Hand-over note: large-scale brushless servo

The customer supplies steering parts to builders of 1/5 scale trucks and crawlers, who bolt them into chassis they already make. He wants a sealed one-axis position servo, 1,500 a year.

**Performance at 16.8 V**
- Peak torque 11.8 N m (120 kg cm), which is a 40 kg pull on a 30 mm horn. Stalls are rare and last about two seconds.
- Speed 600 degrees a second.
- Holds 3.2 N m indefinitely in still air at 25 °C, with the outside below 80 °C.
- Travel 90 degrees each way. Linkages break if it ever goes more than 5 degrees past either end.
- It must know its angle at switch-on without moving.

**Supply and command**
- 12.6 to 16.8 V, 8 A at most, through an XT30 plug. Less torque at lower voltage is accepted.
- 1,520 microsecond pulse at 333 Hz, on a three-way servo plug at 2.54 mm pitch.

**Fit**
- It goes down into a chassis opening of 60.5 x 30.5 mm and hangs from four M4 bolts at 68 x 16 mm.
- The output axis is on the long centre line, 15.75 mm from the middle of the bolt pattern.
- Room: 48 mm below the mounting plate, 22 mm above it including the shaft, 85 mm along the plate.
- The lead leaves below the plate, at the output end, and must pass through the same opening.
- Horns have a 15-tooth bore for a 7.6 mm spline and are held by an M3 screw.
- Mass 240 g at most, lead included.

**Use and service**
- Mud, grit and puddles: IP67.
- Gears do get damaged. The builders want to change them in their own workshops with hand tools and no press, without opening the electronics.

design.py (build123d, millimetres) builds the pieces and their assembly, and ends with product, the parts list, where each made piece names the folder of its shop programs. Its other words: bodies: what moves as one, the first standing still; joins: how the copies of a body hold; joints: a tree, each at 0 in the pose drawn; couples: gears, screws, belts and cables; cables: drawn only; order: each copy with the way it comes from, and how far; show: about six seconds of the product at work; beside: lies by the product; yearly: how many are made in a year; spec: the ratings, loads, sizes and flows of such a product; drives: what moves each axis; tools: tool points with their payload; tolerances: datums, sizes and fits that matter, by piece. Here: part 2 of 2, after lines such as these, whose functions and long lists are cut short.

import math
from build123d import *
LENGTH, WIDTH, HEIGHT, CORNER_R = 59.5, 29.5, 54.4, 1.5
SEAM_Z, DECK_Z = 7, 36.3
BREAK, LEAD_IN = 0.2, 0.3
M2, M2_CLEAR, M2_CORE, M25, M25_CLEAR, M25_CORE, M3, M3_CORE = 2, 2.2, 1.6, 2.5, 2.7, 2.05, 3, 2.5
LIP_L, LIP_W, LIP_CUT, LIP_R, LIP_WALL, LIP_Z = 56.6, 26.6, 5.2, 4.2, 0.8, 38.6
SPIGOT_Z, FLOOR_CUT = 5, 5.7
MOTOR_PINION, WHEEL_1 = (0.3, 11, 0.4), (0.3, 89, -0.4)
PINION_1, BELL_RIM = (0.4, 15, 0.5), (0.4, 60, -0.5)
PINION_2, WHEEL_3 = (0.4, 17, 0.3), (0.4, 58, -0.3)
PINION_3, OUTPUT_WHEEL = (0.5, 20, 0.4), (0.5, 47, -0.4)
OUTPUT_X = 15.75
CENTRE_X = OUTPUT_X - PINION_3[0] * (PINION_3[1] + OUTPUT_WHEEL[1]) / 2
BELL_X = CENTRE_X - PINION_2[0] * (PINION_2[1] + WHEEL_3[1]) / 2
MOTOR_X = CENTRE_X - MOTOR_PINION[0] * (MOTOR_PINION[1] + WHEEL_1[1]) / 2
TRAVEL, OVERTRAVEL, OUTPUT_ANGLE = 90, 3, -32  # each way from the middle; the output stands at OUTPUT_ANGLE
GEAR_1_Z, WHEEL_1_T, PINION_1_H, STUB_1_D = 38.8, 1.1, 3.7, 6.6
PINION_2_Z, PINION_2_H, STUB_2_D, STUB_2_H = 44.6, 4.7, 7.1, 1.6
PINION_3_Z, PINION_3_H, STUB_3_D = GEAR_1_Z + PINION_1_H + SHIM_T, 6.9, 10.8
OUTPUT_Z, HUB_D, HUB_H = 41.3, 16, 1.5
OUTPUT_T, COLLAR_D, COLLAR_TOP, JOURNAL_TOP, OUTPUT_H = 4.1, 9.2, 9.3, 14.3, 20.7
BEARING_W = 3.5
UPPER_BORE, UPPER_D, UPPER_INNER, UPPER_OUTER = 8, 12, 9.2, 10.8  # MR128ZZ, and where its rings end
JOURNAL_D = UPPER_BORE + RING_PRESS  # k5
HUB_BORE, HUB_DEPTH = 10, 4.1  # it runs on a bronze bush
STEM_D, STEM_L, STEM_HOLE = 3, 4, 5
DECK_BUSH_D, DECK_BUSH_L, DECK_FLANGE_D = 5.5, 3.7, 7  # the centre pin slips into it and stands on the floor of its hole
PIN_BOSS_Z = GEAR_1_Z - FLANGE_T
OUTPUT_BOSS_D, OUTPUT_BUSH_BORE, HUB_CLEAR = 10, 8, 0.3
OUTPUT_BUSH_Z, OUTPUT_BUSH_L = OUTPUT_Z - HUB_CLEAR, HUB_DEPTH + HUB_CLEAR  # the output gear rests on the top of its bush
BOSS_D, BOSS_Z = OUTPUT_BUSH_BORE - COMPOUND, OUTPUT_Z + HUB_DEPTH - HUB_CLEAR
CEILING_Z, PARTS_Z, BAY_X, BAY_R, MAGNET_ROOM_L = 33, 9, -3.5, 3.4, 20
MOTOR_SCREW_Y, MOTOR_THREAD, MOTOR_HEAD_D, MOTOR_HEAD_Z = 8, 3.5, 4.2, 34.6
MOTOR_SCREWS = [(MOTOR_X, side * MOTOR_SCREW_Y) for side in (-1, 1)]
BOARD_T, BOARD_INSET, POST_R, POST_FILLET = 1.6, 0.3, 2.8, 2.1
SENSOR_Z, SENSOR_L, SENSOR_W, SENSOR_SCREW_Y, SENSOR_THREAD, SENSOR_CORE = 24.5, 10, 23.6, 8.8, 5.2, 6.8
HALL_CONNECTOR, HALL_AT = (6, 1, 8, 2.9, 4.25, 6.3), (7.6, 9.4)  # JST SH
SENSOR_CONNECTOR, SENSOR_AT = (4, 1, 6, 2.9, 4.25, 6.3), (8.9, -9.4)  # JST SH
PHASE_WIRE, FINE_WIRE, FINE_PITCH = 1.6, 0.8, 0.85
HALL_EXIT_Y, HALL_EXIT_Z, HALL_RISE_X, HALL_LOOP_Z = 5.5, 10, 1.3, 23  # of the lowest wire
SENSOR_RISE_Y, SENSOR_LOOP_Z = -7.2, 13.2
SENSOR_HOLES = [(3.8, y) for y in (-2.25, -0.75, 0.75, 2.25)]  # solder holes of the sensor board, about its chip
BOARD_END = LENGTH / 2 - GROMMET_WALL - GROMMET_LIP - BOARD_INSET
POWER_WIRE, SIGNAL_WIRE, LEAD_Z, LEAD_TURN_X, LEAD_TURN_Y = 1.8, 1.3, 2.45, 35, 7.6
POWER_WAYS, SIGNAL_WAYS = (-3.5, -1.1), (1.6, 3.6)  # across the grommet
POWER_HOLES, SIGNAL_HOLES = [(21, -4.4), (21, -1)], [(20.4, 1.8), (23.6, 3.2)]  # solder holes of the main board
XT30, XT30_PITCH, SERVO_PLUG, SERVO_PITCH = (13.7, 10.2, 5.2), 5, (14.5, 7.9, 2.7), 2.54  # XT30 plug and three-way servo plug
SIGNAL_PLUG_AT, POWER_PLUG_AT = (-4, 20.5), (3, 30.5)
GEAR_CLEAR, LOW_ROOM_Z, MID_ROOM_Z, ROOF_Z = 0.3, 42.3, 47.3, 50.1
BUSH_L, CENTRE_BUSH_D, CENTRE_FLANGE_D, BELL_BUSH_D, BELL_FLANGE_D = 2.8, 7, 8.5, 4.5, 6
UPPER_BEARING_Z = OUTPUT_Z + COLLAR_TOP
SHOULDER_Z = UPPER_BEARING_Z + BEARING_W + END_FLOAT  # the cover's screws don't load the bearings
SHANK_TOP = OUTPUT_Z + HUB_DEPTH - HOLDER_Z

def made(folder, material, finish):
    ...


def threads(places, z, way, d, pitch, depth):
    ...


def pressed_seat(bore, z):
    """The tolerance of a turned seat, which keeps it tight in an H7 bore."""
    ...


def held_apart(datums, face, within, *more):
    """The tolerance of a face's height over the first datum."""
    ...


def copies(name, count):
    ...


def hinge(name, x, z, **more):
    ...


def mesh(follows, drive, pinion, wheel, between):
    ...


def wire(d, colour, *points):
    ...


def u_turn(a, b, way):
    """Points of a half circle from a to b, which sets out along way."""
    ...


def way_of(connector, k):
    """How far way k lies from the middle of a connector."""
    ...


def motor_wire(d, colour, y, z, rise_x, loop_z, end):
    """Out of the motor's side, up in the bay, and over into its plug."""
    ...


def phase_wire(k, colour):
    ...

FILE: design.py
def hall_wire(k, colour):
    end = (HALL_AT[0] + way_of(HALL_CONNECTOR, k), HALL_AT[1], SPIGOT_Z + HALL_CONNECTOR[-1])
    return motor_wire(FINE_WIRE, colour, HALL_EXIT_Y, HALL_EXIT_Z + k * FINE_PITCH, HALL_RISE_X - k * FINE_PITCH, HALL_LOOP_Z, end)


def sensor_wire(k, colour):
    """Down from the sensor board, up again, and over into its plug."""
    hole, end = (OUTPUT_X + SENSOR_HOLES[k][0], SENSOR_HOLES[k][1]), (SENSOR_AT[0] - way_of(SENSOR_CONNECTOR, k), SENSOR_AT[1])
    rise = (hole[0], SENSOR_RISE_Y - k * FINE_PITCH, SENSOR_LOOP_Z)
    return wire(
        FINE_WIRE, colour, ((*hole, SENSOR_Z - BOARD_T), DOWN), *u_turn((*hole, SENSOR_LOOP_Z), rise, DOWN)[:-1],
        *u_turn(rise, (*end, SENSOR_LOOP_Z), UPWARD), ((*end, SPIGOT_Z + SENSOR_CONNECTOR[-1]), DOWN))


def lead(d, colour, hole, y, end):
    """A wire of the lead: from under its solder hole, out through the grommet, and round the case to its plug."""
    r = LEAD_TURN_Y - y
    return wire(
        d, colour, ((*hole, LEAD_Z), RIGHT), ((BOARD_END + BOARD_INSET, y, LEAD_Z), RIGHT), ((LEAD_TURN_X, y, LEAD_Z), RIGHT), ((LEAD_TURN_X + r, y + r, LEAD_Z), BACK),
        ((LEAD_TURN_X + r, end[1] - r, end[2]), BACK), ((LEAD_TURN_X, *end[1:]), LEFT), (end, LEFT))


UPWARD, DOWN, RIGHT, LEFT, BACK = (0, 0, 1), (0, 0, -1), (1, 0, 0), (-1, 0, 0), (0, 1, 0)
ALUMINIUM, GEAR_STEEL, PIN_STEEL, BRASS = "aluminium 6061-T6", "case-hardening steel 16MnCr5", "bearing steel 100Cr6", "brass C360"
ALLOY_STEEL, BRONZE = "alloy steel 42CrMo4", "phosphor bronze"
MOTOR = "brushless inrunner motor 22 x 24, 16.8 V, 12 A peak, 1700 rpm/V, 0.71 ohm, class F, with Hall sensors and a 10k thermistor in its winding"
UPPER_BEARING, UPPER_RINGS = "ball bearing MR128ZZ 8 x 12 x 3.5", ["Upper bearing inner ring-1", "Upper bearing outer ring-1"]
CONNECTED = ("Phase", "Hall", "Sensor")
FROM_ABOVE, FROM_BELOW = {"from": [0, 0, 1], "travel": 30}, {"from": [0, 0, -1], "travel": 45}
GREASED = {"grease": "lithium grease with MoS2, NLGI 2, on teeth, bores, pins and shims"}

product = {
    "name": "Large-scale brushless servo, 120 kg cm",
    "yearly": 1500,
    "pieces": {
        "Middle case": made("middle_case", ALUMINIUM, "black anodised"),
        "Bottom cover": made("bottom_cover", ALUMINIUM, "black anodised"),
        "Top cover": made("top_cover", ALUMINIUM, "black anodised"),
        "Motor pinion": made("motor_pinion", ALLOY_STEEL, "steel"),
        "Gear 1 wheel": made("gear_1_wheel", GEAR_STEEL, "blackened steel"),
        "Gear 1 pinion": made("gear_1_pinion", GEAR_STEEL, "blackened steel"),
        "Bell gear": made("bell_gear", GEAR_STEEL, "steel"),
        "Bell pinion": made("bell_pinion", GEAR_STEEL, "steel"),
        "Gear 3 wheel": made("gear_3_wheel", GEAR_STEEL, "steel"),
        "Gear 3 pinion": made("gear_3_pinion", GEAR_STEEL, "steel"),
        "Output gear": made("output_gear", GEAR_STEEL, "steel"),
        "Centre pin": made("centre_pin", PIN_STEEL, "steel"),
        "Bell pin": made("bell_pin", PIN_STEEL, "steel"),
        "Deck bush": made("deck_bush", BRONZE, "bronze"),
        "Output bush": made("output_bush", BRONZE, "bronze"),
        "Centre bush": made("centre_bush", ALLOY_STEEL, "steel"),
        "Bell bush": made("bell_bush", ALLOY_STEEL, "steel"),
        "Magnet holder": made("magnet_holder", BRASS, "brass"),
        "Main board": made("main_board", "FR4", "green"),
        "Sensor board": made("sensor_board", "FR4", "green"),
        "Thermal pad": made("thermal_pad", "silicone", "grey rubber"),
        "Grommet": made("grommet", "rubber NBR", "black rubber"),
        "Motor stator": {"bought": MOTOR, "finish": "steel", "material": "steel", "grams": 40, "threads": threads([(0, y) for _, y in MOTOR_SCREWS], 0, -1, M2, 0.4, MOTOR_THREAD)},
        "Motor rotor": {"bought": MOTOR, "finish": "steel", "material": "steel", "grams": 10},
        "Upper bearing inner ring": {"bought": UPPER_BEARING, "finish": "steel", "material": PIN_STEEL, "grams": 0.4},
        "Upper bearing outer ring": {"bought": UPPER_BEARING, "finish": "steel", "material": PIN_STEEL, "grams": 0.7},
        "Stop pin": {"bought": "hardened dowel pin ISO 8734 2.5 x 10, 60 HRC", "finish": "steel", "material": PIN_STEEL},
        "Shim": {"bought": "shim washer DIN 988 3 x 6 x 0.2", "finish": "steel", "material": "spring steel"},
        "Centre shim": {"bought": "shim washer 3.5 x 6 x 0.2", "finish": "steel", "material": "spring steel"},
        "Magnet": {"bought": "encoder magnet 4 x 2, NdFeB N35H, diametrically magnetised", "finish": "chrome", "material": "steel", "grams": 0.2},
        "Shaft seal": {"bought": "ORING 7.8x1.2"},
        "Case seal": {"bought": "O-ring 47 x 0.8 NBR", "finish": "black rubber", "material": "rubber NBR"},
        "Bottom screw": {"bought": "ISO4762 M2x10", "finish": "stainless steel"},
        "Top screw": {"bought": "ISO4762 M2x16", "finish": "zinc steel"},  # class 12.9, tightened to 0.5 N m; all screws go in with threadlocker
        "Sensor screw": {"bought": "ISO4762 M2.5x6"},
        "Motor screw": {"bought": "ISO7045 M2x4", "finish": "blackened steel"},
        "Board screw": {"bought": "ISO7045 M2x6"},
        "Phase socket": {"bought": "MR30PB upright board socket, 3 ways, 15 A", "finish": "yellow plastic", "material": "PA6", "grams": 1},
        "Phase plug": {"bought": "MR30 cable plug, 3 ways, 15 A", "finish": "yellow plastic", "material": "PA6", "grams": 1.2},
        "Hall socket": {"bought": "JST BM06B-SRSS board socket, 6 ways, 1 A", "finish": "white plastic", "material": "PA6", "grams": 0.15},
        "Hall plug": {"bought": "JST SHR-06V cable plug, 6 ways, 1 A", "finish": "white plastic", "material": "PA6", "grams": 0.1},
        "Sensor socket": {"bought": "JST BM04B-SRSS board socket, 4 ways, 1 A", "finish": "white plastic", "material": "PA6", "grams": 0.1},
        "Sensor plug": {"bought": "JST SHR-04V cable plug, 4 ways, 1 A", "finish": "white plastic", "material": "PA6", "grams": 0.1},
        "Power plug": {"bought": "XT30 power plug, 15 A", "finish": "yellow plastic", "material": "PA6", "grams": 1},
        "Signal plug": {"bought": "servo plug, 3 ways at 2.54", "finish": "black plastic", "material": "PA6", "grams": 0.5},
    },
    "bodies": {
        "frame": ["Middle case-1"],
        "output": ["Output gear-1", "Stop pin-1", *UPPER_RINGS, "Shaft seal-1", "Magnet holder-1", "Magnet-1"],
        "gear 3": ["Gear 3 wheel-1", "Gear 3 pinion-1"],
        "bell": ["Bell gear-1", "Bell pinion-1"],
        "gear 1": ["Gear 1 wheel-1", "Gear 1 pinion-1"],
        "rotor": ["Motor rotor-1", "Motor pinion-1"],
    },
    "joins": [
        ["Deck bush-1", "Middle case-1", "press"], ["Bell pin-1", "Middle case-1", "press"],
        ["Centre bush-1", "Top cover-1", "press"], ["Bell bush-1", "Top cover-1", "press"], ["Centre pin-1", "Middle case-1", "rests"],
        ["Gear 1 pinion-1", "Gear 1 wheel-1", "press"], ["Bell pinion-1", "Bell gear-1", "press"], ["Gear 3 pinion-1", "Gear 3 wheel-1", "press"],
        ["Upper bearing inner ring-1", "Output gear-1", "press"], ["Magnet holder-1", "Output gear-1", "press"],
        *[[f"{name} socket-1", "Main board-1", "solder"] for name in CONNECTED],
        *[[f"{name} plug-1", f"{name} socket-1", "press"] for name in CONNECTED],
        # Retaining compound; the shaft's flat, the boss and the pin's hole carry the loads
        ["Motor pinion-1", "Motor rotor-1", "glue"], ["Output bush-1", "Middle case-1", "glue"], ["Stop pin-1", "Output gear-1", "glue"], ["Magnet-1", "Magnet holder-1", "glue"],
        # These rings are not pressed but stretched on, and grip by their own tension until the cover squeezes them
        ["Case seal-1", "Middle case-1", "press"], ["Shaft seal-1", "Output gear-1", "press"],
    ],
    "tolerances": {
        "Deck bush": pressed_seat(DECK_BUSH_D, -DECK_BUSH_L / 2),
        "Centre bush": pressed_seat(CENTRE_BUSH_D, -BUSH_L / 2),
        "Bell bush": pressed_seat(BELL_BUSH_D, -BUSH_L / 2),
        "Magnet holder": pressed_seat(STEM_D, SHANK_TOP + STEM_L / 2),
        # The output shaft has no shim: these four heights keep its end float
        "Middle case": held_apart(
            [(0, (LIP_W + WIDTH) / 4, DECK_Z), (OUTPUT_X + BOSS_D / 2, 0, (OUTPUT_BUSH_Z + BOSS_Z) / 2), (CENTRE_X + DECK_BUSH_D / 2, 0, PIN_BOSS_Z - DECK_BUSH_L / 2)],
            (OUTPUT_X + (BOSS_D + OUTPUT_BOSS_D) / 4, 0, OUTPUT_BUSH_Z), 0.02),
        "Output bush": {"features": [{"at": [OUTPUT_BUSH_BORE / 2 + 1.5 * LEAD_IN, 0, 0], "place": 0.02}]},
        "Output gear": held_apart(
            [(OUTPUT_BUSH_BORE / 2, 0, HUB_DEPTH), (HUB_BORE / 2, 0, HUB_DEPTH / 2)],
            ((JOURNAL_D + COLLAR_D) / 4, 0, COLLAR_TOP), 0.03),
        "Top cover": held_apart(
            [(0, WIDTH / 2 - LEAD_IN, DECK_Z), (CENTRE_X + CENTRE_BUSH_D / 2, 0, ROOF_Z + BUSH_L / 2), (BELL_X + BELL_BUSH_D / 2, 0, ROOF_Z + BUSH_L / 2)],
            (OUTPUT_X + UPPER_D / 2 - LEAD_IN, 0, SHOULDER_Z), 0.02, {"at": [OUTPUT_X + UPPER_D / 2, 0, UPPER_BEARING_Z + BEARING_W / 2], "size": "H7"}),
    },
    "joints": [
        hinge("output", OUTPUT_X, OUTPUT_Z, range=[-TRAVEL - OUTPUT_ANGLE, TRAVEL - OUTPUT_ANGLE]),
        hinge("gear 3", CENTRE_X, PINION_3_Z),
        hinge("bell", BELL_X, PINION_2_Z),
        hinge("gear 1", CENTRE_X, GEAR_1_Z),
        hinge("rotor", MOTOR_X, CEILING_Z),
    ],
    "couples": [
        mesh("gear 3", "output", PINION_3, OUTPUT_WHEEL, ["Gear 3 pinion-1", "Output gear-1"]),
        mesh("bell", "gear 3", PINION_2, WHEEL_3, ["Bell pinion-1", "Gear 3 wheel-1"]),
        mesh("gear 1", "bell", PINION_1, BELL_RIM, ["Gear 1 pinion-1", "Bell gear-1"]),
        mesh("rotor", "gear 1", MOTOR_PINION, WHEEL_1, ["Motor pinion-1", "Gear 1 wheel-1"]),
    ],
    # The current limit is trimmed on the test stand to that stall torque. The motor's 28,560 rpm are 660 degrees a second before friction.
    # The rated torque takes 2.8 A and makes 7.5 W of heat: in still air at 25 C the case settles under 70 C and the winding under 95 C.
    # Stall is a rare peak, as in all servos of this size: it takes the last two meshes to two thirds of their breaking load, and a horn's
    # pull takes the upper bearing past its static rating. The vehicle's servo saver keeps knocks off the horn.
    "drives": [{"joint": "output", "by": ["Motor stator-1", "Motor rotor-1"], "rated": 3.2, "peak": 11.8, "speed": 600, "brake": False}],
    # The load is a pull of 40 kg on a bought horn of 30 mm, not a weight on the shaft's end
    "tools": [{"on": "Output gear-1", "at": [OUTPUT_X, 0, OUTPUT_Z + OUTPUT_H], "payload_kg": 40}],
    # Rails: battery 12.6 to 16.8 V, 8 A at most, from the XT30 plug by two 18 AWG wires to J1; 9 V, 60 mA from U5 for the gate drivers and U6;
    # 3.3 V, 40 mA from U6 for the controller U1, the Hall sensors and the angle sensor.
    # Motor: three half bridges Q1 to Q6 with drivers U2 to U4, by three 20 AWG wires and the phase plug from J2. The shunt R1 and its amplifier U7
    # hold the winding to 12 A at most and the battery to 8 A.
    # Hall sensors and winding thermistor: six wires and the Hall plug to J3. The controller adds each burst's heat to the thermistor's reading, and
    # turns the current down smoothly to keep the winding under 140 C and its own die under 80 C; the output is never let go.
    # Angle sensor: four wires and the sensor plug to J4, read as a number over I2C, so the magnet may stand at any angle. Zero: once the servo is closed,
    # and on a command after a change of gears, the controller runs to both hard stops at 1 A and stores the middle. Its programming pads face the bottom cover.
    # Command pulse: two wires from the servo plug to J5. The lead's stripped ends are bent up into their holes and soldered, with the grommet on.
    # There is no brake and no stop button: pulling the power plug stops the drive. The battery's fuse belongs to the vehicle.
    "cables": [
        *[phase_wire(k, colour) for k, colour in enumerate(("blue", "yellow", "orange"))],
        *[hall_wire(k, colour) for k, colour in enumerate(("red", "blue", "green", "white", "yellow", "black"))],
        *[sensor_wire(k, colour) for k, colour in enumerate(("black", "blue", "white", "red"))],
        *[lead(POWER_WIRE, colour, hole, y, (POWER_PLUG_AT[0], POWER_PLUG_AT[1] + side * XT30_PITCH / 2, XT30[2] / 2))
          for hole, y, side, colour in zip(POWER_HOLES, POWER_WAYS, (1, -1), ("red", "black"))],
        *[lead(SIGNAL_WIRE, colour, hole, y, (SIGNAL_PLUG_AT[0], SIGNAL_PLUG_AT[1] + side * SERVO_PITCH, SERVO_PLUG[2] / 2))
          for hole, y, side, colour in zip(SIGNAL_HOLES, SIGNAL_WAYS, (1, -1), ("white", "brown"))],
    ],
    "order": [
        {"put": ["Middle case-1"]},
        {"put": ["Deck bush-1", "Output bush-1", "Bell pin-1"], **FROM_ABOVE},
        {"group": "gear 1", "steps": [{"put": ["Gear 1 wheel-1"]}, {"put": ["Gear 1 pinion-1"], **FROM_ABOVE}]},
        {"put": ["@gear 1"], "from": [0, -1, 0], "travel": 35, **GREASED},
        {"put": ["Centre pin-1"], **FROM_ABOVE, **GREASED},
        # Heat-sink paste fills the play between the motor's can and its cradle
        {"group": "motor", "steps": [{"put": ["Motor stator-1", "Motor rotor-1"]}, {"put": ["Motor pinion-1"], **FROM_ABOVE}]},
        {"put": ["@motor"], **FROM_BELOW},
        {"put": copies("Motor screw", 2), **FROM_ABOVE},
        {"put": ["Shim-1"], **FROM_ABOVE, **GREASED},
        {"group": "bell", "steps": [{"put": ["Bell gear-1"]}, {"put": ["Bell pinion-1"], **FROM_ABOVE}]},
        {"put": ["@bell"], **FROM_ABOVE, **GREASED},
        # The centre shim overhangs the teeth of the bell's rim, so it goes on after the bell and comes off before it
        {"put": ["Centre shim-1"], **FROM_ABOVE, **GREASED},
        # The upper bearing is pressed on by its inner ring, with the gear's hub on the anvil; gear 3 then slides in under it, and the two are lowered together
        {"group": "gear 3", "steps": [{"put": ["Gear 3 wheel-1"]}, {"put": ["Gear 3 pinion-1"], **FROM_BELOW}]},
        {"group": "output", "steps": [
            {"put": ["Output gear-1"]}, {"put": UPPER_RINGS, **FROM_ABOVE}, {"put": ["Stop pin-1"], **FROM_ABOVE},
            {"put": ["Magnet holder-1"], **FROM_BELOW}, {"put": ["Magnet-1"], **FROM_BELOW}, {"put": ["@gear 3"], "from": [-1, 0, 0], "travel": 20}]},
        {"put": ["@output"], **FROM_ABOVE, **GREASED},
        {"put": ["Sensor board-1"], **FROM_BELOW},
        {"put": copies("Sensor screw", 2), **FROM_BELOW},
        {"put": ["Case seal-2"], **FROM_BELOW},
        # The three plugs go in while the board is held under the open case; the grommet comes with it, on the lead, and is bedded in silicone sealant
        {"group": "main board", "steps": [
            {"put": ["Main board-1"]}, {"put": [f"{name} socket-1" for name in CONNECTED], **FROM_ABOVE}, {"put": ["Grommet-1"], "from": [1, 0, 0], "travel": 20},
            {"put": [f"{name} plug-1" for name in CONNECTED], **FROM_ABOVE}]},
        {"put": ["@main board"], **FROM_BELOW},
        {"put": copies("Board screw", 2), **FROM_BELOW},
        {"put": ["Thermal pad-1"], **FROM_BELOW},
        {"put": ["Bottom cover-1"], **FROM_BELOW},
        {"put": copies("Bottom screw", 4), **FROM_BELOW},
        {"put": ["Shaft seal-1", "Case seal-1"], **FROM_ABOVE},
        {"put": ["Power plug-1", "Signal plug-1"], **FROM_ABOVE},
        {"group": "top cover", "steps": [{"put": ["Top cover-1"]}, {"put": ["Centre bush-1", "Bell bush-1"], **FROM_BELOW}]},
        {"put": ["@top cover"], **FROM_ABOVE},
        {"put": copies("Top screw", 4), **FROM_ABOVE},
    ],
    "beside": ["Top cover-1", "Centre bush-1", "Bell bush-1", *copies("Top screw", 4)],
    "show": [
        {"move": {"output": -OUTPUT_ANGLE}, "seconds": 0.8},
        {"move": {"output": TRAVEL - OUTPUT_ANGLE}, "seconds": 1.5},
        {"move": {"output": -TRAVEL - OUTPUT_ANGLE}, "seconds": 2.7},
        {"move": {"output": 0}, "seconds": 1},
    ],
    # 134 W is the peak for two seconds, 8 A at 16.8 V; at its lasting torque the servo takes about 47 W at most and loses 7.5 W as heat when it holds
    "spec": {"grams": 212, "volts": 16.8, "watts": 134, "mates": [["Output gear-1", "M3"]], "loads": [{"joint": "output", "newton_metres": 11.8}]},
}
